We sell assay kits to small laboratories that still pipette reagents into microplates by hand.
We want a bench-top reagent dispenser: it puts microlitre drops into the wells of a plate, from a list sent by a computer.

1. Volume is 300 a year. Works cost is at most €2,500 each, with €40,000 for tooling.
2. It gives doses of 1 µL and 5 µL, and sums of these, within 5 %. Nothing may touch the plate's wells.
3. It takes a standard 96-well plate, 127.76 × 85.48 mm and 14.4 mm high, and reaches every well (a field of 99 × 63 mm). The plate goes in with one hand, with a push under 10 N, and always lies in the same place.
4. One run uses up to six reagents, changed with nobody at the bench. No reagent may meet surfaces that another has wetted. We ship one set of wetted parts with each machine and sell the rest.
5. Reagents come in 50 mL conical tubes, 29.3 mm across under the cap. Scarce ones come in an ordinary pipette tip.
6. At most 15 µL may stay behind in the wetted parts, the feed line aside.
7. It rinses itself from 5 mL tubes, 16.8 mm across. Wetted parts stand water and ethanol, and the outside is wiped with 70 % ethanol. The room is at 4 to 40 °C.
8. It fits a place 400 mm wide, 250 mm deep and 260 mm high, hoses and plugs aside, and weighs at most 6 kg.
9. If moving parts come down on a hand or a misplaced plate, they press with no more than 15 N.
10. A hand leaning with 25 N on the outermost tube must not tip it.
11. It runs from our 24 V, 5 A adapter (plug 5.5 × 2.5 mm) and connects by USB-B.

---

**A dose fixed by shape**

Three needs pull together: 5 % at 1 µL, 15 µL left behind, and six reagents that never share a wetted surface. A syringe pump in the housing meters well, but 400 mm of line with a 0.5 mm bore holds 79 µL between pump and nozzle, and I would need six pumps. A timed valve is small, but its dose changes with viscosity. So I put the pump at the nozzle, in a chip of 24 × 14 mm, and give each reagent its own chip.

Air moves four silicone membranes, 0.4 mm thick: an input valve, two dosing diaphragms and an output valve. Vacuum draws a diaphragm against a bell-shaped ceiling, and pressure drives it home. The ceiling's volume is πr²h/3. With r = 2.7 mm and h = 0.65 mm that is 5 µL; with r = 1.75 mm and h = 0.31 mm it is 1 µL. I estimate that the diaphragm lies on the whole ceiling from -0.4 bar, so I supply -0.5 bar, and +1 bar to shoot.

The channels are 0.5 × 0.45 mm and about 30 mm long, so they hold 6.7 µL. The nozzle adds 1.6 µL, and the inlet below a wedged hose about 1.5 µL. That makes 10 µL. The inlet is a taper from 1.7 to 0.8 mm, which takes a pipette tip or a 1 mm hose from a tube.

**Reaching the wells and six parked chips**

Each chip sits in an aluminium pallet, and the pallets park in six docks, four left and two right. Between the outer docks the hand travels almost 190 mm sideways. A gantry would need a rail of some 220 mm with its carriage, wider than the 176 mm body, and would carry one motor along. A plain two-joint arm carries its elbow motor. I choose a five-bar arm: both motors stay at the shoulder, 30 mm apart, and turn 63 mm links. Forearms of 85 and 82 mm meet at the wrist.

The farthest well lies 128 mm from the left shaft, where link and nozzle reach 63 + 86 = 149 mm. The right pair needs 123 of its 145 mm.

A gripper would need a drive at the hand. Instead two pairs of magnets hold the pallet with about 2.5 N and press a four-port air seal. A finger in the pallet's window carries the weight. Leaving a docked pallet takes about 1.6 N; on a 63 mm link that is 0.10 N m, and the motor holds 0.18 N m.

**Up to the docks, gently down to the plate**

The docks stand above the deck, so that the arm works beneath them. Raised, the nozzle clears the dock covers by 5.8 mm. Lowered by 52 mm, it is 1.4 mm above a 14.4 mm plate, and the hose post, the highest point, is just under the dock plates. Another 3 mm dips the nozzle 2.2 mm into the wash cups, and 3 mm more in reserve makes the stroke 58 mm. A lift at the hand would hang its motor on the arm, so I lift the whole tower, with arm, motors and valves, on one ball rail with a Tr8 × 2 screw.

At 0.27 A, a fifth of its motor's rated current, that screw can push with 45 N, three times the limit. I therefore don't fasten the nut: the tower only rests on it, and a pillar in a slot keeps the nut from turning. If the hand meets something, the nut runs on down and leaves the tower's weight. The arm motors weigh 0.44 kg and the rest about 0.5 kg, which makes 9 N.

Going up, the nut does carry the tower, and 45 N would leave 45 - 9 = 36 N for a finger between arm and dock. On the way up the controller therefore gives the lift motor half the current. The push falls about in step, to 22.5 N, and leaves 13.5 N for the finger. The tower also rises at only 13 mm/s, to keep the turning motor's momentum small; the 52 mm then take 4 s.

**Plate, tubes and rinsing**

The plate lies against three fixed pins. A sprung corner clamp with two more pins pushes it there. The spring's rate is 70,000 × 0.45⁴ / (8 × 4.15³ × 8) = 0.63 N/mm, so it gives 4.8 N on a seated plate and 6.0 N fully open. With a finger on one pin, friction may raise the push to 8.5 N. Set straight down, the plate must wedge both clamp pins aside on 45° chamfers: 4.8 × √2 = 6.8 N, and with a friction coefficient of 0.2 at least 6.8 × 1.2 / 0.8 = 10.2 N. The clamp needs a 4 mm recess and a 3.5 mm track. In a 9 mm deck that leaves a 1.5 mm floor, pierced only by the clamp's sealed screw, so spills stay out of the electronics.

Six 50 mL tubes hang in wings outside the docks. The left wing reaches 180 mm from the middle, so I set the feet 80 mm out. The machine then tips at roughly 49 N × 80 / 100 = 39 N, or about 35 N with full tubes and the heavier left side.

Two small pumps lift wash liquid from 5 mL tubes into two cups. The chip draws from them and spits into a third tube. The cups stand in a trough that drains through the rear panel to a bottle.

One pump fills a pressure tank and another empties a vacuum tank, each about 14 mL. Four three-way valves serve whichever chip is on the hand. Swinging one 0.28 m line of 0.8 mm bore from vacuum to pressure takes 0.14 mL × 1.5 bar, which moves the tank by about 0.015 bar, so the pumps need not keep pace with single shots.

**Where the tooling money goes**

The chip's channels and membranes need moulds: four small ones for polypropylene pieces, and two for the silicone valve sheet and port seal. I spend the tooling budget there and on one extrusion die, and none on castings. The chip's cover film is flat, so it is cut from sheet.

The housing is a milled base and deck, four corner posts and four flat panels in the posts' grooves. The posts need only 135 m of extrusion a year, sawn and tapped at the ends. The mass limit settles the metal: the base alone is 331 cm³, 0.9 kg in aluminium but 2.6 kg in steel, and that one change would pass 6 kg. Most milled faces that get wiped are nickel plated; the panels are powder coated. Milling asks for round inside corners and few set-ups. The dock liners and the right forearm are milled acetal, and pins, spacers and wash ports are turned.

I buy the motors, rail, bearings, pumps, valves, sensors and sockets. Pumps, valves and motors all run on 24 V. Dispensing at half motor current quarters the arm motors' heat, and the tower's cover has 35 vent holes on each side.

**Putting it together**

The lift column, screw motor, pumps, board and tanks go on the base. The tower is built aside, set on the nut and bolted to the carriage; most wires and air hoses are laid before and after that, while everything is open; the wash hoses wait for the deck. The rear panel and its posts follow, then the deck with rim, pins and clamp, then the side and front panels. The links go on their shafts, the wrist is closed, and the tower cover slides on from the rear. Brackets, docks and wings come last, and then pallet and chip.

**Against the brief**

1. Cost and tooling: not costed; before release both need quotes, against €2,500 and €40,000.
2. Doses of 1 and 5 µL: met by the ceilings' volumes. The 5 %, and a clean break of the drop, are to be tested. The nozzle stays 1.4 mm above the plate, so nothing touches the wells: met.
3. Plate: all 96 wells reached, and the clamp seats it against the same three pins each time, met. The push is 6 N from the spring and 8.5 N by estimate with friction, of 10 N allowed; to be tested. Set straight down, the plate takes 10.2 N: missed. Before release the pins need steeper chamfers or the clamp a softer spring.
4. Six reagents: six docks and a chip for each keep them apart while dispensing. The arm swaps them unattended, with 0.10 of its motor's 0.18 N m; docking is to be tested. But all chips share the two rinsing cups, so the ban on shared surfaces is missed there; how well the cups come clean when flushed over their brims is to be tested. Before release each chip must get a rinsing cup of its own; the cups' room and feed are to be worked out. I have routed one feed hose; six at once are to be tested.
5. Tubes and tips: 30.5 mm holes take the 29.3 mm tubes, met. The grip on tips is to be tested.
6. Left behind: about 10 of 15 µL, met.
7. Rinsing: 17.3 mm holes take the 16.8 mm tubes, met. The chip's polypropylene and silicone and the cups' PVDF stand water and ethanol, met. The wash pumps' seals aren't specified; their maker must confirm them for ethanol. Rinsing quality, the coatings under daily wiping and the temperature range are to be tested.
8. Size and mass: 344 × 215 × 231 mm in 400 × 250 × 260 mm, and 5.0 of 6 kg, met without pipette tips. In a raised chip, a tip longer than about 50 mm stands above the 260 mm: missed for those. Before release the buyer must say whether tips up to about 50 mm will do or the place may be higher.
9. Pressing down: about 9 of 15 N at rest, met. The extra from speed is to be tested.
10. Tipping: about 35 N against 25 N, met.
11. Supply: about 50 W in use; the peak, estimated at 100 W of the adapter's 120 W, is to be tested. The sockets are met.

Going up, the arm presses a finger under a dock with about 13.5 N by estimate, and the turning motor's momentum adds to it. Before release the screw's upward push must be measured at 13 mm/s. It may reach at most 24 N: the tower's weight takes 9 N of that and leaves 15 N for a finger. The model doesn't have the separate rinsing cups yet: it still has the two shared cups. Some other weak spots stay open. The pins that end the links' swing don't stop a link from meeting its own forearm; software must, and that limit is to be written and tried before release. A plate taller than about 16 mm has to come off before rinsing. The feed hose holds 86 µL, so scarce reagents belong in a tip.

design.py (build123d, millimetres) builds the pieces and their assembly, and ends with product, the parts list, where each made piece names the folder of its shop programs. Its other words: bodies: what moves as one, the first standing still; joins: how the copies of a body hold; joints: a tree, each at 0 in the pose drawn; after: joints that move first; holds_by: the pair that keeps a setting, or hand, or load; loose: taken away before the rest moves; stops: copies that meet at the end of a range; loops: pins that close a linkage; couples: gears, screws, belts and cables; followers: pushed along until they touch; springs: their two ends; order: each copy with the way it comes from, and how far; show: about six seconds of the product at work; comes_out: pulls right out; tube: a soft hose that may be pinched shut; yearly: how many are made in a year; spec: the ratings, loads, sizes and flows of such a product; harnesses: wires and cables with their ends, holds and runs, cut to length. Part 1 of 3:

FILE: design.py
"""Microplate reagent dispenser: a five-bar arm on a lifting tower carries a pump chip over a plate."""
import math

from build123d import *


# Housing
WIDTH, DEPTH, CORNER_R, PLATE_T, EDGE = 176, 212, 24, 9, 0.6
BASE_Z, POST_H = 3, 112
FLOOR_Z = BASE_Z + PLATE_T
DECK_Z = FLOOR_Z + POST_H
DECK_TOP = DECK_Z + PLATE_T
CORNER_X, CORNER_Y = WIDTH / 2 - CORNER_R, DEPTH / 2 - CORNER_R
POST_R, POST_WALL, POST_PORT = 23.5, 2.5, 11.3  # wall and screw port
PANEL_T, PANEL_R, PANEL_H, PANEL_LAP, GROOVE_W = 1.5, 22.2, 111.5, 2.7, 1.9
FEET, WEEP_HOLES = [(x, y) for x in (-80, 80) for y in (-75, 75)], [(-61.5, 70), (0, 12), (61.5, 70)]
POST_SCREWS = [(i * (CORNER_X + POST_PORT), j * (CORNER_Y + POST_PORT)) for i, j in ((1, 1), (-1, 1), (-1, -1), (1, -1))]
SWITCH_AT, JACK_AT, USB_AT, DRAIN_AT = (52, 46), (52, 24), (31, 33), (-56, 22)  # x and z on the rear panel

# Deck and plate nest: SBS plate 127.76 x 85.48, against three fixed pins and two on the clamp; 129 x 86.8 with the clamp open, 126.2 x 84 shut and empty
LIP_H, LIP_W, LIP_FROM = 3, 2.5, 36
PIN_D, PIN_H, PIN_STEM = 5.5, 5, 3.5
FIXED_PINS = [(-66.6, -7), (-39.5, 8), (39.5, 8)]
CLAMP_PINS = [(53, -81.5), (65.1, -67.5)]
ADAPTER_HOLES = [(-80, -62), (80, -62)]
CLAMP_CENTRE, CLAMP_R, RECESS_R, RECESS_H, CLAMP_TRAVEL = (92, -106), 52, 57, 4, 4
SLIDE = Pos(59, -74.5) * Rot(Z=-45)  # the clamp's tongue, midway between its pins, x along the travel
TONGUE_X, TONGUE_W, TONGUE_FLOAT, TRACK_H = (-4.5, 24), 13, 0.3, 3.5  # it floats, so that both pins bear
BOSS_X, BOSS_D, BOSS_H, WASHER_T, GUTTER = 4, 5, 1.7, 0.5, [(75, -82), (90, -82)]
SPRING_D, SPRING_WIRE, SPRING_L, SPRING_FREE, SPRING_COILS, SPRING_X, SPRING_ROOM = 4.6, 0.45, 11.5, 17, 8, 10, 6.4
RECESS_Z = DECK_TOP - RECESS_H
SPRING_Z = RECESS_Z - TRACK_H + SPRING_D / 2 + 0.1
VESSELS, VESSEL_HOLE, EAR_R = [(-98, 72), (98, 72), (98, 38)], 17.3, 12  # 5 mL tubes: two wash, one waste
DIP_HOLES, SINKER_Z, SINKER_L = [(-78, 72), (78, 72)], 83.7, 10
RIM_W, RIM_H, RIM_Y, RIM_R = 90, 10, (8, 106), 16
OPENING_W, OPENING_Y = 75, (17.5, 102)
RIM_SCREWS = [(x, y) for x in (-41.2, 41.2) for y in (32, 88)]
TROUGH_L, TROUGH_W, TROUGH_H, TROUGH_Y = 42, 7.5, 4, (RIM_Y[0] + OPENING_Y[0]) / 2  # takes what the wash ports spill
TROUGH_Z = DECK_TOP + RIM_H - TROUGH_H
WASH_PORTS, PORT_D, PORT_H, PORT_THREAD, PORT_TIP = [(-8.3, TROUGH_Y), (8.3, TROUGH_Y)], 6.5, 9, (-5.5, -1.5), -13
DRAIN, DRAIN_D, DRAIN_L, ALCOVE_W, ALCOVE_H = (-17, TROUGH_Y), 4, 20, 50, 7

# Tower
STROKE = 58
TOWER_W, TOWER_Y, TOWER_Z, TOWER_T, TOWER_H = 68, (22, 98), 118, 5, 70
LID_W, LID_T, LID_Y = 73, 6, (19.5, 101)
LID_Z = TOWER_Z + TOWER_T + TOWER_H
LID_TOP = LID_Z + LID_T
COVER_T, COVER_R, COVER_H, VENT_D, VENT_PITCH, VENT_Z = 1, 1.5, 49.3, 2.5, 8, 168
COVER_Z = LID_Z - 0.2 - COVER_H  # above the rim, so that it comes off the built machine
BLOCK_T, BLOCK_L, BLOCK_Z, SIDE_SCREW_Z, REAR_SCREW_Z = 4.6, 8, (147, 161), 156.5, (151, 180)
BLOCK_X, BLOCK_Y, BLOCK_SCREW_Z = (TOWER_W - BLOCK_T) / 2, TOWER_Y[0] + TOWER_T + BLOCK_L / 2, 151.5
FRONT_SCREWS = [(x, TOWER_Y[0] + TOWER_T / 2) for x in (-20, 20)]
STRIP_W, STRIP_T, STRIP_Z, STRIP_SCREW_Z, STRIP_GROOVE = 9.5, 4.5, (126, 184), (154.5, 174), 1
HOSE_POST, HOSE_POST_H, HOSE_HOLE = (4, 64), 32, (9, 70)

# Lift
LEAD, LEAD_Y, LEAD_L, NUT_R, NUT_FLANGE, PILLAR_D, PILLAR_L = 2, 62, 85, 8, 3.5, 4.5, 50
BRIDGE_T, BRIDGE_W, BRIDGE_SPAN, BRIDGE_H, BRIDGE_FOOT, BRIDGE_BORE = 2, 42, 47, 35, 12, 22.4
LIFT_MOTOR_Z, LIFT_MOTOR_HOLES = FLOOR_Z + BRIDGE_H, [(x, y) for x in (-15.5, 15.5) for y in (-15.5, 15.5)]
BRIDGE_SCREWS = [(x, y) for x in (-14, 14) for y in (-33, 33)]
RAIL_L, RAIL_H, RAIL_Z, RAIL_HOLES = 100, 13, 69, (-37.5, -12.5, 12.5, 37.5)
CARRIAGE_Z, CARRIAGE_HOLES = 98, [(x, y) for x in (-7.5, 7.5) for y in (-10, 10)]
LEG_X, LEG_W = -TOWER_W / 2, 30
LEG_SCREWS = [(LEG_X + TOWER_T / 2, LEAD_Y + y) for y in (-10, 10)]
COLUMN_X, COLUMN_T, COLUMN_W, COLUMN_H = LEG_X - RAIL_H, 10, 30, 108
COLUMN_SCREWS = [(COLUMN_X - COLUMN_T / 2, LEAD_Y + y) for y in (-9, 9)]
HOME_AT, HOME_L, TAB_Y, TAB_H = (COLUMN_X + 6, LEAD_Y - 14.5, 106), 18, (-22, -15.5), 22  # the sensor faces the carriage's flank
LOOM_SLOT, LOOM_TIE = (20, 62), (20, 40)

# Arm
SHAFTS, MOTOR_HOLES = [(-15, 42), (15, 42)], [(x, y) for x in (-11.5, 11.5) for y in (-11.5, 11.5)]
LINK, LEFT_FOREARM, RIGHT_FOREARM = 63, 85, 82
POSE, SWING_BACK, SWING_FORTH = 12, 85, 143  # degrees: the links stand POSE ahead of the line through the shafts
HUB_R, EYE_R, LINK_W, LINK_BOW, SET_SCREW_Z, SHAFT_L = 5.5, 6, 10, 9, 210, 20
STOP_R, STOP_D, STOP_SEAT, STOP_Z = 8, 3, 2.98, LID_TOP - 1.6
LEFT_HUB_Z, LEFT_LINK_Z, ARM_TOP, CHEEK, FORK_L = 201, 207.6, 221, 3.5, 16
FOREARM_Z, FOREARM_T, BEAM_W, HEAD_Y, HEAD_Z = 211.3, 6, 9, 3, 213.1
METAL_SEAT, ACETAL_SEAT, BEARING_BODY, BEARING_FLANGE, SPACER, SHIM = 6.99, 6.94, 2.2, 0.8, 1.5, 0.5  # F683: 3 x 7 x 3
RIGHT_HUB_Z, RIGHT_BLOCK_Z, RIGHT_LINK_Z, RIGHT_LINK_T = 203, 208, ARM_TOP + BEARING_FLANGE + SPACER, 4
BLACK_T, BLACK_THIN, BLACK_STEP = 8.3, 3.2, 45

# Hand, pallet and chip: x runs from the coupling face to the pallet's nose
HAND_AT, HAND_W, HAND_L, HAND_H, HAND_SCREWS = (57, -8), 19, 8, 8, [(-5.3, -5.6), (-5.3, 5.6)]
PALLET_Z, PALLET_W, PALLET_H, PALLET_LEAD, LEDGE = HEAD_Z - HAND_H, 17, 7.7, 0.8, 1
TEE_L, NECK_L, NECK_W, NOSE_W = 4, 3.5, 13, 8
WINDOW_W, WINDOW_H, WINDOW_R, WINDOW_LEAD, WINDOW_PLAY = 10.6, 3.6, 1.6, 0.6, 0.1
FINGER_W, FINGER_L, FINGER_LEAD, ROOT_L = 9.4, 6.2, 0.3, 1.3  # only its root fills the window's width: the hand turns as it backs out
MAGNET_D, MAGNET_L, MAGNET_Y, MAGNET_SUNK = 2, 3, 7.5, 0.1
CHIP_X, CHIP_L, CHIP_W, CHIP_PLAY, LIQUID_T, AIR_T, FILM_T, CHIP_STEP = 8.5, 24, 14, 0.1, 2.2, 2.5, 0.5, 0.5
PLUNGER_X, PLUNGER_L, BALL_R, BALL_OUT, RAMP = CHIP_X + CHIP_L + 2 * CHIP_PLAY, 9, 1.25, 0.5, 30  # free, the ball stands out 0.8
PALLET_L = PLUNGER_X + PLUNGER_L
AIR_PORTS, AIR_PORT_Z, AIR_BORE, WELL_X, WELL_D = (3, 1, -1, -3), 1.3, 1.05, 1.4, 0.8
PORT_Z = LEDGE + LIQUID_T + AIR_PORT_Z
SEAL_T, SEAL_SQUEEZE, STUB_L, STUB_OUT = 1.2, 0.3, 7, 4
ROW_Y, INLET, WELD_POSTS = 1.8, (17, -4.3), [(13.8, -1.5), (19, -1.6)]
INLET_WAY, CHANNEL_W, CHANNEL_H, LANE_W = [INLET, (6, -2.4), (4.3, -0.5)], 0.5, 0.45, 1.1
CHAMBERS = [(4.9, 1.3, 0.55), (10.2, 2.7, 5), (15.8, 1.75, 1), (20.2, 1.3, 0.55)]  # x, radius, uL: input valve, two doses, output valve
OUTLET = (CHAMBERS[-1][0], ROW_Y)
SHEET_X, SHEET_L, SHEET_W, SHEET_T, BEAD_W, BEAD_H, SHEET_ROOM = 12.5, 20, 11.2, 0.4, 0.55, 0.55, 0.75
NOZZLE_L, NOZZLE_CONE, NOZZLE_SEAT, SOCKET_H = 6.7, 3, 1.4, 5
GATE_X, GATE_ROOM = 8, 0.5

# Chip changer; a dock lies where the hand is at these angles of the left link and forearm
LEFT_DOCKS, RIGHT_DOCKS = [(204, 266), (184, 255), (154, 241), (130, 221)], [(315, 336), (309, 362)]
DOCK_Z, DOCK_T, LINER_T, DOCK_COVER_T, DOCK_SEAT, LINER_SCREW_Z = 180, 5.5, 7.5, 2, 5, 3
DOCK_MOUTH, DOCK_END, DOCK_W, DOCK_PLAY, DOCK_LEAD, COVER_PLAY = 4.6, 44.5, 22, 0.35, 0.5, 0.7
DOWEL_D, DOWEL_L, DOWEL_SEAT = 3, 8, 2.98
BRACKET_X, BRACKET_Y, OVERHANG_X, OVERHANG_Z = (85.5, 107), (-21, 13), 120, 144
BRACKET_SCREWS = [(97, -13), (97, 5)]
PAD_SCREWS = {-1: [(-93, -7), (-93, 6)], 1: [(94, 7), (112, 7)]}
WING_T, WING_W, TUBE_HOLE = 5, 38, 30.5  # 50 mL tube, 29.3 under its cap
WING_CENTRE, WING_R, WING_FROM, WING_STEP = (-67, -3), 94, 170, 22.7
RIGHT_TUBES = [(139.5, -52), (145, -15)]
INSERT_D, INSERT_H, INSERT_L, PLUG_AT, PLUG_D, PLUG_H = 36, 8, 7, (7, 0), 11.2, 3  # bored for a 1.5 mL tube

# Air and electrics
TANKS, TANK_W, TANK_BORE, TANK_DEEP, PLUG_T, RING_H = [(-68, 27), (68, 27)], 22, 15, 86, 6, 1.2
TANK_IN_Z, TANK_SENSOR_Z, TANK_OUT_Z = 32, 56, 86
MANIFOLD_X, MANIFOLD_Y, MANIFOLD_T, MANIFOLD_W, GALLERY = -2, 87, 16, 22, 4.5
MANIFOLD_SCREWS = [(10.5, MANIFOLD_Y + y) for y in (-7, 7)]
GALLERIES = [(MANIFOLD_X + GALLERY, MANIFOLD_Y + y) for y in (-GALLERY, GALLERY)]
VALVE_Z, VALVE_SCREW = (136, 146.5, 157, 167.5), 8.5
AIR_PUMPS, WASH_PUMPS, PUMP_SCREW = [(-15, -1), (15, -1)], [(-74, 63), (74, 63)], 21
AIR_PUMP_W, WASH_PUMP_W, PUMP_H, PUMP_BARB_L, WASH_BARB_Y = 22, 16, 32, 7, 8
ELBOW_H, BARB_L, BARB_D = 10, 10, 2.3
BOARD_W, BOARD_D, BOARD_T, BOARD_Y, STANDOFF_H, LOOM_POST_H = 124, 72, 1.6, -64, 8, 50
BOARD_HOLES, LOOM_POST = [(x, y) for x in (-57, 57) for y in (-31, 31)], (14, 10)
BOARD_Z = FLOOR_Z + STANDOFF_H
COILS = ("A2", "A1", "B1", "B2")
PINS = {  # the nets at the board's plugs, from pin 1 on
    "J1": ["VIN", "GND"],
    "J2": [n for side in ("LEFT", "RIGHT") for n in [f"{side}_{c}" for c in COILS] + [f"{side}_CS", "SCK", "MISO", "+5V", "GND"]]
    + [n for k in range(1, 5) for n in ("+24V", f"VALVE{k}")],
    "J3": [f"LIFT_{c}" for c in COILS],
    "J4": ["+24V", "VAC_PUMP", "+24V", "WASH1", "+5V", "VAC_SENSE", "GND", "+24V", "HOME", "GND"],
    "J5": ["VBUS", "USB_D+", "USB_D-", "GND"],
    "J6": ["+24V", "AIR_PUMP", "+24V", "WASH2", "+5V", "AIR_SENSE", "GND"],
}

# ISO metric threads; those on arm and tower, of plunger, wash ports and clamp screw are locked and sealed with compound
PITCH = {2: 0.4, 2.5: 0.45, 3: 0.5, 4: 0.7, 5: 0.8, 16: 1}
CLEAR = {2: 2.4, 2.5: 2.9, 3: 3.4, 4: 4.5}
UP, DOWN = (Align.CENTER, Align.CENTER, Align.MIN), (Align.CENTER, Align.CENTER, Align.MAX)
CUT = Mode.SUBTRACT
FACING = {"+z": Rot(), "-z": Rot(X=180), "+x": Rot(Y=90), "-x": Rot(Y=-90), "+y": Rot(X=-90), "-y": Rot(X=90)}


def at(points, z=0, facing="+z"):
    """Places at plan points and one height, or at points in space, with their z axis facing one way."""
    return [Pos(*(*p, z)[:3]) * FACING[facing] for p in points]


def about(centre, points):
    return [(centre[0] + x, centre[1] + y) for x, y in points]


def polar(p, r, angle):
    return p[0] + r * math.cos(math.radians(angle)), p[1] + r * math.sin(math.radians(angle))


def heading(p, q):
    return math.degrees(math.atan2(q[1] - p[1], q[0] - p[0]))


def knee(p, r, q, s):
    """The point r from p and s from q, to the right of the line from p to q."""
    d = math.dist(p, q)
    return polar(p, r, heading(p, q) - math.degrees(math.acos((r * r + d * d - s * s) / (2 * r * d))))


def spot(place, x, y, z=0):
    return tuple((place * Pos(x, y, z)).position)


def hand_frame(link, forearm):
    return Pos(*polar(SHAFTS[0], LINK, link)) * Rot(Z=forearm) * Pos(*HAND_AT)


def tapped(d, depth):
    """A blind thread over its pilot hole."""
    CounterBoreHole((d - PITCH[d]) / 2, d / 2, depth, depth + 2 * PITCH[d])


def countersunk():
    """Seat of an M4 countersunk screw."""
    CounterSinkHole(CLEAR[4] / 2, 4.5, counter_sink_angle=90)


def block(xs, ys, radius=0, mode=Mode.ADD):
    """A rectangle between two x and two y."""
    with Locations((sum(xs) / 2, sum(ys) / 2)):
        size = abs(xs[1] - xs[0]), abs(ys[1] - ys[0])
        RectangleRounded(*size, radius, mode=mode) if radius else Rectangle(*size, mode=mode)


def track(points, width, mode=Mode.ADD):
    """A round-ended band through the points."""
    for p, q in zip(points, points[1:]):
        with Locations(Pos((p[0] + q[0]) / 2, (p[1] + q[1]) / 2) * Rot(Z=heading(p, q))):
            SlotCenterToCenter(math.dist(p, q), width, mode=mode)


def blend(sketch, radius):
    """Rounds the inside corners of a sketch, as a cutter leaves them."""
    face = sketch.sketch_local.face()
    fillet([v for v in sketch.vertices() if sum(face.is_inside(polar((v.X, v.Y), 0.05, a + 1)) for a in range(0, 360, 10)) > 19], radius)


ELBOWS = [polar(SHAFTS[0], LINK, 180 + POSE), polar(SHAFTS[1], LINK, -POSE)]
WRIST = knee(ELBOWS[0], LEFT_FOREARM, ELBOWS[1], RIGHT_FOREARM)
LINKS = [Pos(*s) * Rot(Z=heading(s, e)) for s, e in zip(SHAFTS, ELBOWS)]
FOREARMS = [Pos(*e) * Rot(Z=heading(e, WRIST)) for e in ELBOWS]
HAND = FOREARMS[0] * Pos(*HAND_AT, PALLET_Z)
CHIP = HAND * Pos(CHIP_X, 0, LEDGE)
DOCKS = {-1: [hand_frame(*d) for d in LEFT_DOCKS], 1: [hand_frame(*d) for d in RIGHT_DOCKS]}
LEFT_TUBES = [polar(WING_CENTRE, WING_R, WING_FROM + k * WING_STEP) for k in range(4)]
LINER_DOWELS = {side: [spot(dock, PALLET_L - 3, 0)[:2] for dock in (docks[0], docks[-1])] for side, docks in DOCKS.items()}
LINER_SCREWS = {-1: [(-100, -54), (-117.5, -15), (-125, 26.5)], 1: [(94, -25), (108, -27)]}
WING_SCREWS = {-1: [(-108, -45), (-121, -3)], 1: [(113, -43.5), (119, -35.5)]}


# Housing

def make_base():
    with BuildPart() as base:
        with BuildSketch():
            RectangleRounded(WIDTH, DEPTH, CORNER_R)
        extrude(amount=PLATE_T)
        chamfer(base.edges().filter_by(Plane.XY), EDGE)
        with Locations(at(POST_SCREWS + TANKS + COLUMN_SCREWS, 0, "-z")):
            countersunk()
        pumps = [(x, y + d) for x, y in AIR_PUMPS + WASH_PUMPS for d in (-PUMP_SCREW, PUMP_SCREW)]
        with Locations(pumps + about((0, LEAD_Y), BRIDGE_SCREWS) + about((0, BOARD_Y), BOARD_HOLES + [LOOM_POST])):
            Hole(3 / 2)
        with Locations(WEEP_HOLES):  # under the wash hoses' joints
            Hole(4.5 / 2)
    return base.part


def post_section():
    end = (-1, 5)
    with BuildSketch() as section:
        Circle(POST_R)
        Circle(POST_R - POST_WALL, mode=CUT)
        block((0, POST_R), (0, POST_R), mode=Mode.INTERSECT)
        block((end[0], 0), (POST_R - POST_WALL, POST_R))
        block((POST_R - POST_WALL, POST_R), (end[0], 0))
        for xs, ys in ((end, (19, 22)), ((19, 22), end)):
            block(xs, ys)
        with Locations((POST_PORT, POST_PORT)):
            Circle(4)
        track([(POST_PORT, POST_PORT), (14.8, 14.8)], 3)
        middle = PANEL_R - PANEL_T / 2
        along, across = (end[0], PANEL_LAP + 0.3), (middle - GROOVE_W / 2, middle + GROOVE_W / 2)
        block(along, across, mode=CUT)
        block(across, along, mode=CUT)
        with Locations((POST_PORT, POST_PORT)):
            Circle((4 - PITCH[4]) / 2, mode=CUT)
    return section.sketch


def make_corner_post():
    with BuildPart() as post:
        extrude(post_section(), POST_H)
        with Locations(at([(POST_PORT, POST_PORT)], POST_H) + at([(POST_PORT, POST_PORT)], 0, "-z")):
            Hole(4 / 2, 13)
    return post.part


def panel(half):
    with BuildPart() as sheet:
        with BuildSketch():
            block((-half - PANEL_LAP, half + PANEL_LAP), (0, PANEL_H), 1)
        extrude(amount=PANEL_T)
    return sheet.part


def make_front_panel():
    return panel(CORNER_X)


def make_side_panel():
    return panel(CORNER_Y)


def make_rear_panel():
    switch, jack, usb, drain = [(x, z - FLOOR_Z) for x, z in (SWITCH_AT, JACK_AT, USB_AT, DRAIN_AT)]
    with BuildPart() as rear:
        add(panel(CORNER_X))
        with BuildSketch():
            with Locations(switch):
                Rectangle(13, 19.2)
            with Locations(jack):
                Circle(12.2 / 2)
            with Locations(usb):
                RectangleRounded(12.5, 13.5, 1)  # USB type B
                with GridLocations(0, 29, 1, 2):
                    Circle(CLEAR[3] / 2)
            with Locations(drain):
                Circle(8 / 2)
            with Locations((-14, 20), (-14, 92)):
                with GridLocations(7, 0, 10, 1):
                    SlotOverall(22, 3, rotation=90)
        extrude(amount=PANEL_T, mode=CUT)
    return rear.part


def make_deck():
    floor, w, track_end = PLATE_T - RECESS_H, TONGUE_W / 2 + TONGUE_FLOAT, TONGUE_X[1] + CLAMP_TRAVEL
    with BuildPart() as deck:
        with BuildSketch() as plan:
            RectangleRounded(WIDTH, DEPTH, CORNER_R)
            block((-BRACKET_X[1], BRACKET_X[1]), BRACKET_Y, 3)
            for x, y in VESSELS:
                track([(0, y), (x, y)], 2 * EAR_R)
            blend(plan, 2.2)
        extrude(amount=PLATE_T)
        with BuildSketch(Plane.XY.offset(PLATE_T)):  # spill lips round the rear corners, and collars that grip the dip hoses
            RectangleRounded(WIDTH, DEPTH, CORNER_R)
            RectangleRounded(WIDTH - 2 * LIP_W, DEPTH - 2 * LIP_W, CORNER_R - LIP_W, mode=CUT)
            block((-WIDTH, WIDTH), (-DEPTH, LIP_FROM), mode=CUT)
            Rectangle(RIM_W + 1, DEPTH, mode=CUT)
            with Locations(DIP_HOLES):
                Circle(3.5)
        extrude(amount=LIP_H)
        with Locations((*CLAMP_CENTRE, PLATE_T)):
            Hole(RECESS_R, RECESS_H)
        with BuildSketch(Plane.XY.offset(floor)):  # the tongue's track is blind, and its gutter leads spills off the deck's edge
            with Locations(SLIDE):
                block((TONGUE_X[0], SPRING_X + SPRING_L), (-w, w), 1.6)
                for side in (-1, 1):
                    block((0, track_end), (side * (SPRING_ROOM / 2 - 0.5), side * w), 1.6)
            track(GUTTER, 4)
        extrude(amount=-TRACK_H, mode=CUT)
        with Locations(SLIDE * Pos(BOSS_X, 0, floor + BOSS_H)):
            Cylinder(BOSS_D / 2, BOSS_H + TRACK_H, align=DOWN)
            Hole(3 / 2)
        with BuildSketch():
            block((-OPENING_W / 2, OPENING_W / 2), OPENING_Y, 4)
        extrude(amount=PLATE_T, mode=CUT)
        with BuildSketch():  # room for the fingers at the wash ports' barbs
            block((-ALCOVE_W / 2, ALCOVE_W / 2), (3, TOWER_Y[0] + 4), 4)
        extrude(amount=ALCOVE_H, mode=CUT)
        with Locations(at(POST_SCREWS[:3] + TANKS, PLATE_T)):  # the clamp covers the fourth post
            countersunk()
        with Locations(at([(i * x, y) for i in (-1, 1) for x, y in BRACKET_SCREWS], 0, "-z")):
            countersunk()
        for d, points in ((VESSEL_HOLE, VESSELS), (CLEAR[3], RIM_SCREWS), (2.9, DIP_HOLES), (4.5, WASH_PORTS + [DRAIN]), (PIN_STEM, FIXED_PINS)):
            with Locations(points):
                Hole(d / 2)
        with Locations(at(ADAPTER_HOLES, PLATE_T)):  # blind, to keep spills out
            Hole(4 / 2, 7.5)
    return deck.part


def make_rim():
    with BuildPart() as rim:
        with BuildSketch() as plan:
            block((-RIM_W / 2, RIM_W / 2), RIM_Y)
            fillet(plan.vertices().group_by(Axis.Y)[0], RIM_R)
            fillet(plan.vertices().group_by(Axis.Y)[-1], 6)
            block((-OPENING_W / 2, OPENING_W / 2), OPENING_Y, 4, CUT)
        extrude(amount=RIM_H)
        chamfer(rim.edges().group_by(Axis.Z)[-1], EDGE)
        with Locations(at(RIM_SCREWS, 0, "-z")):
            tapped(3, 6)
        with BuildSketch(Plane.XY.offset(RIM_H)):
            with Locations((0, TROUGH_Y)):
                SlotOverall(TROUGH_L, TROUGH_W)
        extrude(amount=-TROUGH_H, mode=CUT)
        for d, points in ((4, WASH_PORTS), (DRAIN_D + 0.05, [DRAIN])):
            with Locations(points):
                Hole(d / 2)
    return rim.part


def make_wash_port():  # a barb for hose 3 x 2, an M4 stem, and a cup for the nozzle that is flushed over its brim
    (low, high), r, neck = PORT_THREAD, PORT_D / 2, TROUGH_H + 0.3
    with BuildPart() as port:
        with BuildSketch(Plane.XZ):
            Polygon((0, PORT_TIP), (0.95, PORT_TIP), (1.35, PORT_TIP + 2), (1.35, PORT_TIP + 2.3), (1.1, PORT_TIP + 2.3), (1.1, low), (1.6, low), (2, low + 0.4),
                    (2, high), (1.5, high), (1.5, 0), (2.5, 0), (2.5, neck), (r, neck), (r, PORT_H - 0.7), (r - 0.7, PORT_H), (0, PORT_H), align=None)
        revolve(axis=Axis.Z)
        with Locations((0, 0, PORT_H)):
            CounterBoreHole(0.6, 2, 3)
    return port.part


def make_drain_stub():
    return tube(DRAIN_D, 3, DRAIN_L)


def make_plate_pin():
    with BuildPart() as pin:
        Cylinder(PIN_D / 2, PIN_H, align=UP)
        Cylinder(PIN_STEM / 2 + 0.015, 3.5, align=DOWN)
        chamfer(pin.edges().sort_by(Axis.Z)[-1], 2)  # a plate that is set straight down opens the clamp
        chamfer(pin.edges().sort_by(Axis.Z)[0], 0.3)
    return pin.part


def make_plate_clamp():
    w, room, slot = TONGUE_W / 2, SPRING_ROOM / 2, [(BOSS_X - CLAMP_TRAVEL, 0), (BOSS_X, 0)]
    with BuildPart() as clamp:
        with BuildSketch():
            RectangleRounded(WIDTH, DEPTH, CORNER_R)
            with Locations(CLAMP_CENTRE):
                Circle(CLAMP_R, mode=Mode.INTERSECT)
        extrude(amount=RECESS_H - 0.1)
        fillet(clamp.edges().filter_by(Axis.Z).sort_by_distance((*CLAMP_CENTRE, 0))[-2:], 2)
        with BuildSketch(Plane(SLIDE)):  # the tongue is forked round the spring
            block((TONGUE_X[0], SPRING_X + 4), (-w, w), 2)
            for side in (-1, 1):
                block((0, TONGUE_X[1]), (side * room, side * w), 1.6)
        extrude(amount=0.1 - TRACK_H)
        with BuildSketch(Plane(SLIDE).offset(SPRING_Z - RECESS_Z + SPRING_D / 2 + 0.2)):
            block((SPRING_X, SPRING_X + SPRING_L + 1.5), (-room, room), 1.1)
        extrude(amount=-PLATE_T, mode=CUT)
        for width, z in ((BOSS_D + 0.8, -TRACK_H), (7.8, BOSS_H - 0.1)):  # the washer on the deck's boss holds it down
            with BuildSketch(Plane(SLIDE).offset(z)):
                track(slot, width)
            extrude(amount=PLATE_T, mode=CUT)
        with Locations(CLAMP_PINS):
            Hole(PIN_STEM / 2)
        with Locations(ADAPTER_HOLES[1]):
            Hole(3)
    return clamp.part


def tube(d, bore, length):
    with BuildPart() as piece:
        Cylinder(d / 2, length, align=UP)
        Hole(bore / 2)
    return piece.part


def make_clamp_spring():
    return tube(SPRING_D, SPRING_D - 2 * SPRING_WIRE, SPRING_L)


# Chip changer

def bracket(side):
    height = DOCK_Z - DECK_TOP
    with BuildPart() as upright:
        with BuildSketch():
            block([side * x for x in BRACKET_X], BRACKET_Y, 3)
        extrude(amount=height)
        if side > 0:
            with BuildSketch(Plane.XY.offset(height)):
                block((BRACKET_X[0], OVERHANG_X), BRACKET_Y, 3)
            extrude(amount=OVERHANG_Z - DOCK_Z)
        with Locations(at([(side * x, y) for x, y in BRACKET_SCREWS], 0, "-z")):
            tapped(4, 9)
        with Locations(at(PAD_SCREWS[side], height)):
            tapped(4, 13)
    return upright.part


def make_left_bracket():
    return bracket(-1)


def make_right_bracket():
    return bracket(1)


def dock_plan(side, pad=False):
    """The docks of one side as one stepped outline; the pad lies on the bracket."""
    docks, w = DOCKS[side], DOCK_W / 2

    def across(dock, x):
        return Axis(spot(dock, x, 0), (dock * Rot(X=-90)).z_axis.direction)

    def meet(line, dock, y):
        return line.intersect(Plane(dock * Pos(0, y) * Rot(X=90)))

    if side < 0:
        pairs = list(zip(docks, docks[1:]))
        mouths = [p for a, b in pairs for p in (spot(a, DOCK_MOUTH, w), meet(across(a, DOCK_MOUTH), b, w))] + [spot(docks[-1], DOCK_MOUTH, y) for y in (w, -w)]
        noses = [p for a, b in pairs[::-1] for p in (spot(b, DOCK_END, -w), meet(across(b, DOCK_END), a, -w))] + [spot(docks[0], DOCK_END, y) for y in (-w, w)]
    else:
        a, b = docks
        mouths = [spot(b, DOCK_MOUTH, w), across(a, DOCK_MOUTH).intersect(across(b, DOCK_MOUTH)), spot(a, DOCK_MOUTH, -w)]
        noses = [spot(a, DOCK_END, -w), across(a, DOCK_END).intersect(across(b, DOCK_END)), spot(b, DOCK_END, w)]
    with BuildSketch() as plan:
        Polygon(*mouths, *noses, align=None)
        fillet([plan.vertices().sort_by_distance(p)[0] for p in noses], 8)
        rear = (side * BRACKET_X[0], BRACKET_Y[1])
        if pad and side < 0:
            Polygon(rear, spot(docks[2], DOCK_MOUTH, w), spot(docks[2], DOCK_END - 10, 0), *LINER_SCREWS[side][1::-1], spot(docks[0], DOCK_END - 25, -4.5), align=None)
        elif pad:
            Polygon(rear, mouths[0], (OVERHANG_X, -10), (OVERHANG_X, rear[1]), align=None)
        blend(plan, 2.2)
    return plan.sketch


def pallet_plan(play=0, shoulder=TEE_L + NECK_L):
    """The pallet's frame and pointed nose."""
    shoulder, w = shoulder - play, PALLET_W / 2 + play
    with BuildSketch() as plan:
        half = [(shoulder, w), (CHIP_X + CHIP_L + play, w), (PALLET_L + play, NOSE_W / 2 + play)]
        Polygon(*[(x, -y) for x, y in half], *half[::-1], align=None)
        fillet(plan.vertices().filter_by(lambda v: v.X > CHIP_X), 2.5)
    return plan.sketch


def dock_plate(side):
    with BuildPart() as plate:
        extrude(dock_plan(side, pad=True), DOCK_T)
        with Locations(at(PAD_SCREWS[side], DOCK_T)):
            countersunk()
        with Locations(at(LINER_SCREWS[side], 0, "-z")):
            CounterBoreHole(CLEAR[2] / 2, 2.2, LINER_SCREW_Z)
        for d, points in ((4, WING_SCREWS), (DOWEL_SEAT, LINER_DOWELS)):
            with Locations(points[side]):
                Hole(d / 2)
    return plate.part


def dock_liner(side):
    pocket = pallet_plan(DOCK_PLAY, DOCK_MOUTH - 0.5)
    with BuildPart() as liner:
        extrude(dock_plan(side), LINER_T)
        for dock in DOCKS[side]:
            extrude(dock * Pos(0, 0, DOCK_SEAT) * pocket, LINER_T, mode=CUT)
            extrude(dock * Pos(0, 0, LINER_T - DOCK_LEAD) * pocket, DOCK_LEAD, taper=-45, mode=CUT)
        with BuildSketch():
            with Locations(DOCKS[side]):
                block((0, 34), (-6, 6), 3.2)  # room for the nozzle
        extrude(amount=LINER_T, mode=CUT)
        for d, points in ((CLEAR[2], LINER_SCREWS), (DOWEL_D + 0.05, LINER_DOWELS)):
            with Locations(points[side]):
                Hole(d / 2)
    return liner.part


def dock_cover(side):
    pocket = pallet_plan(COVER_PLAY)
    with BuildPart() as cover:
        extrude(dock_plan(side), DOCK_COVER_T)
        with BuildSketch():
            with Locations(DOCKS[side]):
                add(pocket)
                block((DOCK_MOUTH - 1, CHIP_X), (-NECK_W / 2 - COVER_PLAY, NECK_W / 2 + COVER_PLAY))  # leaves hooks that keep the pallet by its neck
        extrude(amount=DOCK_COVER_T, mode=CUT)
        with Locations(LINER_SCREWS[side]):
            Hole(2 / 2)
    return cover.part


def make_left_dock_plate():
    return dock_plate(-1)


def make_right_dock_plate():
    return dock_plate(1)


def make_left_dock_liner():
    return dock_liner(-1)


def make_right_dock_liner():
    return dock_liner(1)


def make_left_dock_cover():
    return dock_cover(-1)


def make_right_dock_cover():
    return dock_cover(1)


def wing(side):
    tubes = LEFT_TUBES if side < 0 else RIGHT_TUBES
    with BuildPart() as holder:
        with BuildSketch() as plan:
            if side < 0:
                SlotArc(Edge.make_three_point_arc(tubes[0], tubes[1], tubes[3]), WING_W)
                for p, q in zip(WING_SCREWS[side], (tubes[2], tubes[1])):
                    track([p, q], 14)
            else:
                track(tubes, WING_W)
                block((107, tubes[0][0]), (-53, -29), 6)
            blend(plan, 3.2)
        extrude(amount=WING_T)
        with Locations(tubes):
            Hole(TUBE_HOLE / 2)
        with Locations(at(WING_SCREWS[side], 0, "-z")):
            countersunk()
    return holder.part


def make_left_wing():
    return wing(-1)


def make_right_wing():
    return wing(1)


def make_tube_insert():
    with BuildPart() as insert:
        Cylinder(INSERT_D / 2, INSERT_H, align=UP)
        Cylinder(TUBE_HOLE / 2 - 0.15, INSERT_L, align=DOWN)
        chamfer([insert.edges().sort_by(Axis.Z)[k] for k in (0, -1)], 1)
        with Locations(PLUG_AT):
            Hole(PLUG_D / 2)
    return insert.part


def make_insert_plug():
    with BuildPart() as plug:
        Cylinder(6.5, PLUG_H, align=UP)
        Cylinder(PLUG_D / 2 - 0.1, 8, align=DOWN)
        chamfer([plug.edges().sort_by(Axis.Z)[k] for k in (0, -1)], 0.8)
        with Locations((0, 0, PLUG_H)):
            tapped(3, 7)
    return plug.part


# Lift and tower

def make_lift_column():
    home = (HOME_AT[0] - COLUMN_X, TAB_Y[0], HOME_AT[2] - FLOOR_Z)
    with BuildPart() as column:
        with BuildSketch(Plane.YZ) as side:
            block((-COLUMN_W / 2, COLUMN_W / 2), (0, COLUMN_H))
            block((TAB_Y[0], 0), (COLUMN_H - TAB_H, COLUMN_H))
            blend(side, 6.2)
        extrude(amount=-COLUMN_T)
        with BuildSketch(Plane.YZ):
            block(TAB_Y, (COLUMN_H - TAB_H, COLUMN_H))
        extrude(amount=home[0] + 4.5)
        with Locations(at([(0, 0, RAIL_Z - FLOOR_Z + z) for z in RAIL_HOLES], facing="+x")):
            Hole(3 / 2)
        with Locations(at([home], facing="-y")):
            Hole(5 / 2)
        with Locations(at(about((-COLUMN_X, -LEAD_Y), COLUMN_SCREWS), 0, "-z")):
            tapped(4, 9)
    return column.part


def make_motor_bridge():
    t, half = BRIDGE_T, BRIDGE_SPAN / 2
    with BuildPart() as bridge:
        with BuildSketch(Plane.YZ):
            with BuildLine():
                leg, toe = half + t / 2, half + t + BRIDGE_FOOT
                FilletPolyline((-toe, t / 2), (-leg, t / 2), (-leg, BRIDGE_H + t / 2), (leg, BRIDGE_H + t / 2), (leg, t / 2), (toe, t / 2), radius=1.5 * t)
            trace(line_width=t)
        extrude(amount=BRIDGE_W / 2, both=True)
        Hole(BRIDGE_BORE / 2)  # NEMA 17 face
        with Locations(LIFT_MOTOR_HOLES + BRIDGE_SCREWS):
            Hole(CLEAR[3] / 2)
    return bridge.part


def make_tower_leg():  # carries the tower on the carriage, and lands on the base at the end of the stroke
    with BuildPart() as leg:
        Box(TOWER_T, LEG_W, TOWER_Z - STROKE - FLOOR_Z, align=(Align.MIN, Align.CENTER, Align.MAX))
        with Locations(at([(0, y, CARRIAGE_Z - TOWER_Z + z) for z, y in CARRIAGE_HOLES], facing="+x")):
            Hole(CLEAR[3] / 2)
        with Locations(about((-LEG_X, -LEAD_Y), LEG_SCREWS)):
            tapped(2.5, 6.5)
    return leg.part


def make_tower_floor():  # it only rests on the lead nut, so that a crash meets no more than the tower's weight
    with BuildPart() as floor:
        with BuildSketch():
            block((-TOWER_W / 2, TOWER_W / 2), TOWER_Y, 2)
            with Locations(LOOM_SLOT):
                RectangleRounded(14, 30, 5, mode=CUT)
            with Locations((0, LEAD_Y)):
                Circle(11 / 2, mode=CUT)
            track([(0, LEAD_Y), (NUT_R + 0.2, LEAD_Y)], PILLAR_D + 0.2, CUT)  # the pillar in this slot keeps the nut from turning
        extrude(amount=TOWER_T)
        for d, points in ((CLEAR[2.5], FRONT_SCREWS + LEG_SCREWS + MANIFOLD_SCREWS), (8, GALLERIES), (4, about(LOOM_TIE, [(-4, 0), (4, 0)]))):
            with Locations(points):
                Hole(d / 2)
    return floor.part


def make_tower_front():
    low = LID_Z - TOWER_H
    with BuildPart() as front:
        with BuildSketch():
            block((-TOWER_W / 2, TOWER_W / 2), (0, TOWER_T))
            Rectangle(12, 2 * STRIP_GROOVE, mode=CUT)
        extrude(amount=TOWER_H)
        with Locations(at([(0, 0, z - low) for z in STRIP_SCREW_Z], facing="-y")):
            Hole(3 / 2)
        with Locations(at([(-BLOCK_X, 0), (BLOCK_X, 0)], BLOCK_SCREW_Z - low, "-y")):
            Hole(CLEAR[2] / 2)
        ends = about((0, -TOWER_Y[0]), FRONT_SCREWS)
        with Locations(at(ends, TOWER_H) + at(ends, 0, "-z")):
            tapped(2.5, 8)
    return front.part


def make_cover_block():
    with BuildPart() as piece:
        Box(BLOCK_T, BLOCK_L, BLOCK_Z[1] - BLOCK_Z[0], align=UP)
        with Locations(at([(0, -BLOCK_L / 2)], BLOCK_SCREW_Z - BLOCK_Z[0], "-y")):
            tapped(2, 4.5)
        with Locations(at([(0, 0)], SIDE_SCREW_Z - BLOCK_Z[0], "+x")):
            Hole(2.5 / 2)
    return piece.part


def make_stop_strip():
    with BuildPart() as strip:
        with BuildSketch(Plane.YZ):
            block((-STRIP_T, 0), [z - DECK_Z for z in STRIP_Z])
            block((-10, 0), (STRIP_Z[0] - DECK_Z, ALCOVE_H))  # this toe meets the deck at the top of the stroke
        extrude(amount=STRIP_W / 2, both=True)
        with Locations(at([(0, -STRIP_T, z - DECK_Z) for z in STRIP_SCREW_Z], facing="-y")):
            CounterBoreHole(CLEAR[3] / 2, 3.1, 1.8)
    return strip.part


def make_tower_cover():
    half, deep = TOWER_W / 2, TOWER_Y[1] - TOWER_Y[0]
    with BuildPart() as cover:
        with BuildSketch():
            block((-half - COVER_T, half + COVER_T), (-2 * deep, COVER_T), COVER_R + COVER_T)
            block((-half, half), (-2 * deep, 0), COVER_R, CUT)
            block((-TOWER_W, TOWER_W), (-deep, deep), mode=Mode.INTERSECT)
        extrude(amount=COVER_H)
        with BuildSketch(Plane.YZ):
            with Locations((-deep / 2, VENT_Z - COVER_Z)):
                with GridLocations(VENT_PITCH, VENT_PITCH, 7, 5):
                    Circle(VENT_D / 2)
            with Locations((BLOCK_Y - TOWER_Y[1], SIDE_SCREW_Z - COVER_Z)):
                Circle(CLEAR[2.5] / 2)
        extrude(amount=TOWER_W, both=True, mode=CUT)
        with Locations(at([(MANIFOLD_SCREWS[0][0], 0, z - COVER_Z) for z in REAR_SCREW_Z], facing="+y")):
            Hole(CLEAR[2.5] / 2)
    return cover.part


def make_tower_lid():
    short = math.degrees(0.2 / STOP_R)  # the stop pin's play in its slot
    with BuildPart() as lid:
        with BuildSketch():
            block((-LID_W / 2, LID_W / 2), LID_Y, 6)
        extrude(amount=LID_T)
        chamfer(lid.edges().filter_by(Plane.XY), EDGE)
        with Locations(at(SHAFTS, 0, "-z")):
            CounterBoreHole(3.5, 22.1 / 2, 2.2)  # NEMA 11 face
        with Locations(at([p for s in SHAFTS for p in about(s, MOTOR_HOLES)] + FRONT_SCREWS + MANIFOLD_SCREWS, LID_T)):
            CounterBoreHole(CLEAR[2.5] / 2, 2.5, 3)
        with BuildSketch(Plane.XY.offset(LID_T)):  # the links' stop pins run in these slots
            start = -POSE - SWING_FORTH + short
            SlotArc(Edge.make_circle(STOP_R, Plane(origin=SHAFTS[1]), start, start + SWING_FORTH + SWING_BACK - 2 * short), STOP_D + 0.4)
            mirror(about=Plane.YZ)
        extrude(amount=-2.3, mode=CUT)
        for d, point in ((4, HOSE_POST), (7, HOSE_HOLE)):
            with Locations(point):
                Hole(d / 2)
    return lid.part


def make_hose_post():
    with BuildPart() as post:
        with BuildSketch(Plane.XZ):
            h = HOSE_POST_H
            Polygon((0, -5.5), (1.6, -5.5), (2, -5.1), (2, -1.5), (1.5, -1.5), (1.5, 0), (3, 0), (3, 6), (2.2, 6), (2.2, h - 3), (3, h - 3),
                    (3, h - 0.5), (2.5, h), (0, h), align=None)
        revolve(axis=Axis.Z)
    return post.part


# Arm

def make_left_link():
    low, top = LEFT_LINK_Z - LEFT_HUB_Z, ARM_TOP - LEFT_HUB_Z
    bow = Edge.make_three_point_arc((0, 0), (LINK / 2, -LINK_BOW), (LINK, 0))
    with BuildPart() as link:
        with BuildSketch():
            SlotCenterPoint((STOP_R / 3, 0), (0, 0), 2 * HUB_R)
        extrude(amount=top)
        with BuildSketch(Plane.XY.offset(low)) as plan:
            SlotArc(bow, LINK_W)
            SlotCenterPoint((STOP_R / 3, 0), (0, 0), 2 * HUB_R)
            with Locations((LINK, 0)):
                Circle(EYE_R + 1)
            blend(plan, 3.2)
            with Locations([bow @ t for t in (0.3, 0.45, 0.6)]):
                Circle(3, mode=CUT)
        extrude(amount=top - low)
        with Locations((LINK, 0, low + CHEEK)):
            Box(2 * FORK_L, 40, top - low - 2 * CHEEK, align=UP, mode=CUT)
        with Locations((LINK, 0)):
            Hole(METAL_SEAT / 2)
        hub_holes(LEFT_HUB_Z, LEFT_HUB_Z)
    return link.part


def hub_holes(bottom, block_z):
    """Shaft bore, set screw and stop pin of a link whose hub ends at bottom; the bore's flat floor stands on the shaft's end."""
    deep = LID_Z + SHAFT_L - bottom
    with Locations(at([(0, 0)], 0, "-z")):
        CounterBoreHole(4.8 / 2, 5 / 2, deep - 0.5, deep)
    with Locations(at([(STOP_R, 0)], block_z - bottom, "-z")):
        Hole(STOP_SEAT / 2, 9.5)
    with Locations(at([(0, 0)], SET_SCREW_Z - bottom, "-x")):
        Cylinder(3 / 2, HUB_R + 1, align=UP, mode=CUT)


def make_right_link():
    under = RIGHT_LINK_Z - RIGHT_HUB_Z
    with BuildPart() as link:
        Cylinder(HUB_R - 1, under, align=UP)
        with BuildSketch(Plane.XY.offset(RIGHT_BLOCK_Z - RIGHT_HUB_Z)):
            SlotCenterPoint((STOP_R / 3, 0), (0, 0), 2 * HUB_R)
        extrude(amount=RIGHT_LINK_Z - RIGHT_BLOCK_Z)
        with BuildSketch(Plane.XY.offset(under)):
            with BuildLine():
                ThreePointArc((0, -HUB_R), (LINK / 3, -HUB_R - 1), (LINK, -3.8))
                ThreePointArc((LINK, -3.8), (LINK + 3.5, 0), (LINK, 3.8))
                ThreePointArc((LINK, 3.8), (LINK / 3, HUB_R + 1), (0, HUB_R))
                ThreePointArc((0, HUB_R), (-HUB_R, 0), (0, -HUB_R))
            make_face()
        extrude(amount=RIGHT_LINK_T)
        with Locations((LINK, 0)):
            Hole(3.1 / 2)
        hub_holes(RIGHT_HUB_Z, RIGHT_BLOCK_Z)
    return link.part

def make_left_forearm():
    u, n = HAND_AT
    w, back = BEAM_W / 2, u - HAND_L - 1
    with BuildPart() as forearm:
        with BuildSketch() as plan:
            near, far = n - HAND_W / 2, HEAD_Y
            Polygon((0, w), (0, -w), (back, far - LINK_W), (back, near + 3), (back + 3, near), (u, near), (u, far - BEAM_W), (LEFT_FOREARM, -w), (LEFT_FOREARM, w), (back, far), align=None)
            with Locations((0, 0), (LEFT_FOREARM, 0)):
                Circle(EYE_R)
            blend(plan, 2.2)
            with Locations([(x, -x / 24) for x in (15, 28, 40)]):
                Circle(2.5, mode=CUT)
        extrude(amount=FOREARM_T)
        with Locations((u - 23, 0, HEAD_Z - FOREARM_Z - 1), (u - HAND_L, 0, HEAD_Z - FOREARM_Z)):  # room for the hoses, then a shoulder that squares the hand
            Box(LEFT_FOREARM, 50, FOREARM_T, align=(Align.MIN, Align.CENTER, Align.MAX), mode=CUT)
        with Locations(at(about(HAND_AT, HAND_SCREWS), FOREARM_T)):
            CounterBoreHole(CLEAR[2] / 2, 2.1, 2.2)
        for d, x in ((3.1, 0), (3, LEFT_FOREARM)):
            with Locations((x, 0)):
                Hole(d / 2)
    return forearm.part


def make_right_forearm():
    with BuildPart() as forearm:
        with BuildSketch() as plan:
            track([(0, 0), (RIGHT_FOREARM, 0)], LINK_W - 2)
            track([(0, 0), (BLACK_STEP - EYE_R, 0)], 2 * EYE_R)
            with Locations((RIGHT_FOREARM, 0)):
                Circle(EYE_R + 0.5)
            blend(plan, 3.2)
        extrude(amount=-BLACK_T)
        with Locations((BLACK_STEP, 0, -BLACK_THIN)):
            Box(RIGHT_FOREARM, 20, BLACK_T, align=(Align.MIN, Align.CENTER, Align.MAX), mode=CUT)
        with Locations(at([(0, 0)], -BLACK_T, "-z")):
            CounterBoreHole(ACETAL_SEAT / 2, 8.5 / 2, BLACK_T - 2 * BEARING_BODY)
        with Locations((RIGHT_FOREARM, 0)):
            Hole(ACETAL_SEAT / 2)
    return forearm.part


def make_pivot_spacer():  # those in the fork are paired to leave its bearings no end play
    return tube(4.2, 3.1, SPACER)


def make_pivot_shim():
    return tube(4.2, 3.1, SHIM)


# Hand, pallet and chip

def window_section(width, play=0):
    return Plane.YZ * Pos(0, PORT_Z) * RectangleRounded(width - play, WINDOW_H - play, WINDOW_R)


def magnet_holes(way):
    """Each magnet is glued in a jig that sinks it under the face."""
    with Locations(at([(0, -MAGNET_Y), (0, MAGNET_Y)], PORT_Z, way)):
        Hole(MAGNET_D / 2 + 0.05, MAGNET_L + MAGNET_SUNK + 0.2)


def make_hand():  # its finger in the pallet's window bears the weight and a push on the chip
    root, finger = window_section(WINDOW_W, WINDOW_PLAY), window_section(FINGER_W, WINDOW_PLAY)
    with BuildPart() as hand:
        with BuildSketch() as plan:
            block((-HAND_L, 0), (-HAND_W / 2, HAND_W / 2))
            chamfer(plan.vertices().group_by(Axis.X)[0], 2.5)  # clears the next dock
        extrude(amount=HAND_H)
        extrude(root, ROOT_L)
        extrude(finger, FINGER_L)
        chamfer(hand.edges().group_by(Axis.X)[-1], FINGER_LEAD)
        with Locations(at([(-HAND_L, y) for y in AIR_PORTS], PORT_Z, "-x")):
            CounterBoreHole(AIR_BORE / 2, 1.4 / 2, 6)
        magnet_holes("+x")
        with Locations(HAND_SCREWS):
            Hole(2 / 2)
    return hand.part


def make_port_seal():  # 30 Shore A, pushed onto the air tubes and renewed by hand; its lips press with 1.2 N against the magnets' 2.5 N
    ports = [(0, y) for y in AIR_PORTS]
    with BuildPart() as seal:
        with BuildSketch():
            SlotCenterToCenter(AIR_PORTS[0] - AIR_PORTS[-1], 2.4, rotation=90)
        extrude(amount=SEAL_T)
        with Locations(at(ports, SEAL_T)):
            Cone(1.7 / 2, 1.4 / 2, CHIP_X + SEAL_SQUEEZE - FINGER_L - SEAL_T, align=UP)
        with Locations(at(ports, 0, "-z")):
            CounterBoreHole(0.6 / 2, 0.8 / 2, SEAL_T)
    return seal.part


def make_air_tube():
    return tube(1, 0.7, STUB_OUT + HAND_L + FINGER_L + SEAL_T)


def make_hose_stub():
    return tube(1, 0.7, STUB_L)


def chip_plan(play=0):
    with BuildSketch() as plan:
        block((-play, CHIP_L + play), (-CHIP_W / 2 - play, CHIP_W / 2 + play))
        chamfer(plan.vertices().sort_by_distance((CHIP_L, CHIP_W, 0))[0], 2.5)  # it goes in one way only
        fillet(plan.vertices(), 1.7)
    return plan.sketch


def sheet_plan(play=0):
    return Pos(SHEET_X, 0) * RectangleRounded(SHEET_L + 2 * play, SHEET_W + 2 * play, 2.5 + play)


def make_pallet():
    frame, pocket, window = pallet_plan(), chip_plan(CHIP_PLAY), window_section(WINDOW_W)
    with BuildPart() as pallet:
        with BuildSketch() as plan:
            add(frame)
            block((0, CHIP_X), (-NECK_W / 2, NECK_W / 2))
            block((0, TEE_L), (-HAND_W / 2, HAND_W / 2))
            blend(plan, 1.1)
        extrude(amount=PALLET_H)
        chamfer(pallet.edges().group_by(Axis.Z)[0].sort_by(Axis.X)[1:], PALLET_LEAD)
        with BuildSketch():
            block((CHIP_X + 1.2, CHIP_X + CHIP_L - 1.2), (1.2 - CHIP_W / 2, CHIP_W / 2 - 1.2), 3.2)
        extrude(amount=LEDGE, mode=CUT)
        with BuildSketch(Plane.XY.offset(LEDGE)):
            add(Pos(CHIP_X + CHIP_PLAY, 0) * pocket)
            block((CHIP_X + GATE_X - 3, CHIP_X + GATE_X + 3), (-CHIP_W / 2 - GATE_ROOM, 0), 1.6)  # room for the marks of the chip's gates
        extrude(amount=PALLET_H, mode=CUT)
        extrude(window, CHIP_X + 0.2, mode=CUT)
        chamfer(pallet.faces().sort_by(Axis.X)[0].inner_wires()[0].edges(), WINDOW_LEAD)
        magnet_holes("-x")
        with Locations(at([(PALLET_L, 0)], PORT_Z, "+x")):
            Hole(4 / 2, PLUNGER_L + 1)
    return pallet.part


def make_liquid_layer():
    first, step = CHAMBERS[0][0], sheet_plan(0.12)  # the step locates the air layer for welding
    with BuildPart() as layer:
        extrude(chip_plan(), LIQUID_T - CHIP_STEP)
        chamfer(layer.edges().group_by(Axis.Z)[0], 0.4)
        extrude(step, LIQUID_T)
        with BuildSketch(Plane.XY.offset(LIQUID_T)):  # too narrow for the beads to fill; the land between the two is the input valve's seat
            track(INLET_WAY + [(first - 0.6, ROW_Y)], CHANNEL_W)
            track([(first + 0.6, ROW_Y), (OUTLET[0] - 0.95, ROW_Y)], CHANNEL_W)
        extrude(amount=-CHANNEL_H, mode=CUT)
        with Locations(at([OUTLET], LIQUID_T)):  # this raised seat keeps the output valve shut while the chip is parked
            Cylinder(1.1 / 2, 0.1, align=UP)
        with Locations(at([OUTLET], 0, "-z")):
            CounterBoreHole(0.25, 1.5 / 2, NOZZLE_SEAT)
            CounterSinkHole(0.25, 1.05, counter_sink_angle=90)
    return layer.part


def ceiling(r, volume):
    """The room over a membrane: a bell like the bent membrane itself, which lies on all of it from -0.4 bar on, so that it fixes the dose."""
    h = 3 * volume / (math.pi * r * r)
    with BuildPart() as bell:
        with BuildSketch(Plane.XZ):
            with BuildLine():
                Spline([(r * k / 6, h * (1 - (k / 6) ** 2) ** 2) for k in range(7)], tangents=[(1, 0), (1, 0)])
                Polyline((r, 0), (r, -0.1), (0, -0.1), (0, h))
            make_face()
        revolve(axis=Axis.Z)
    return bell.part
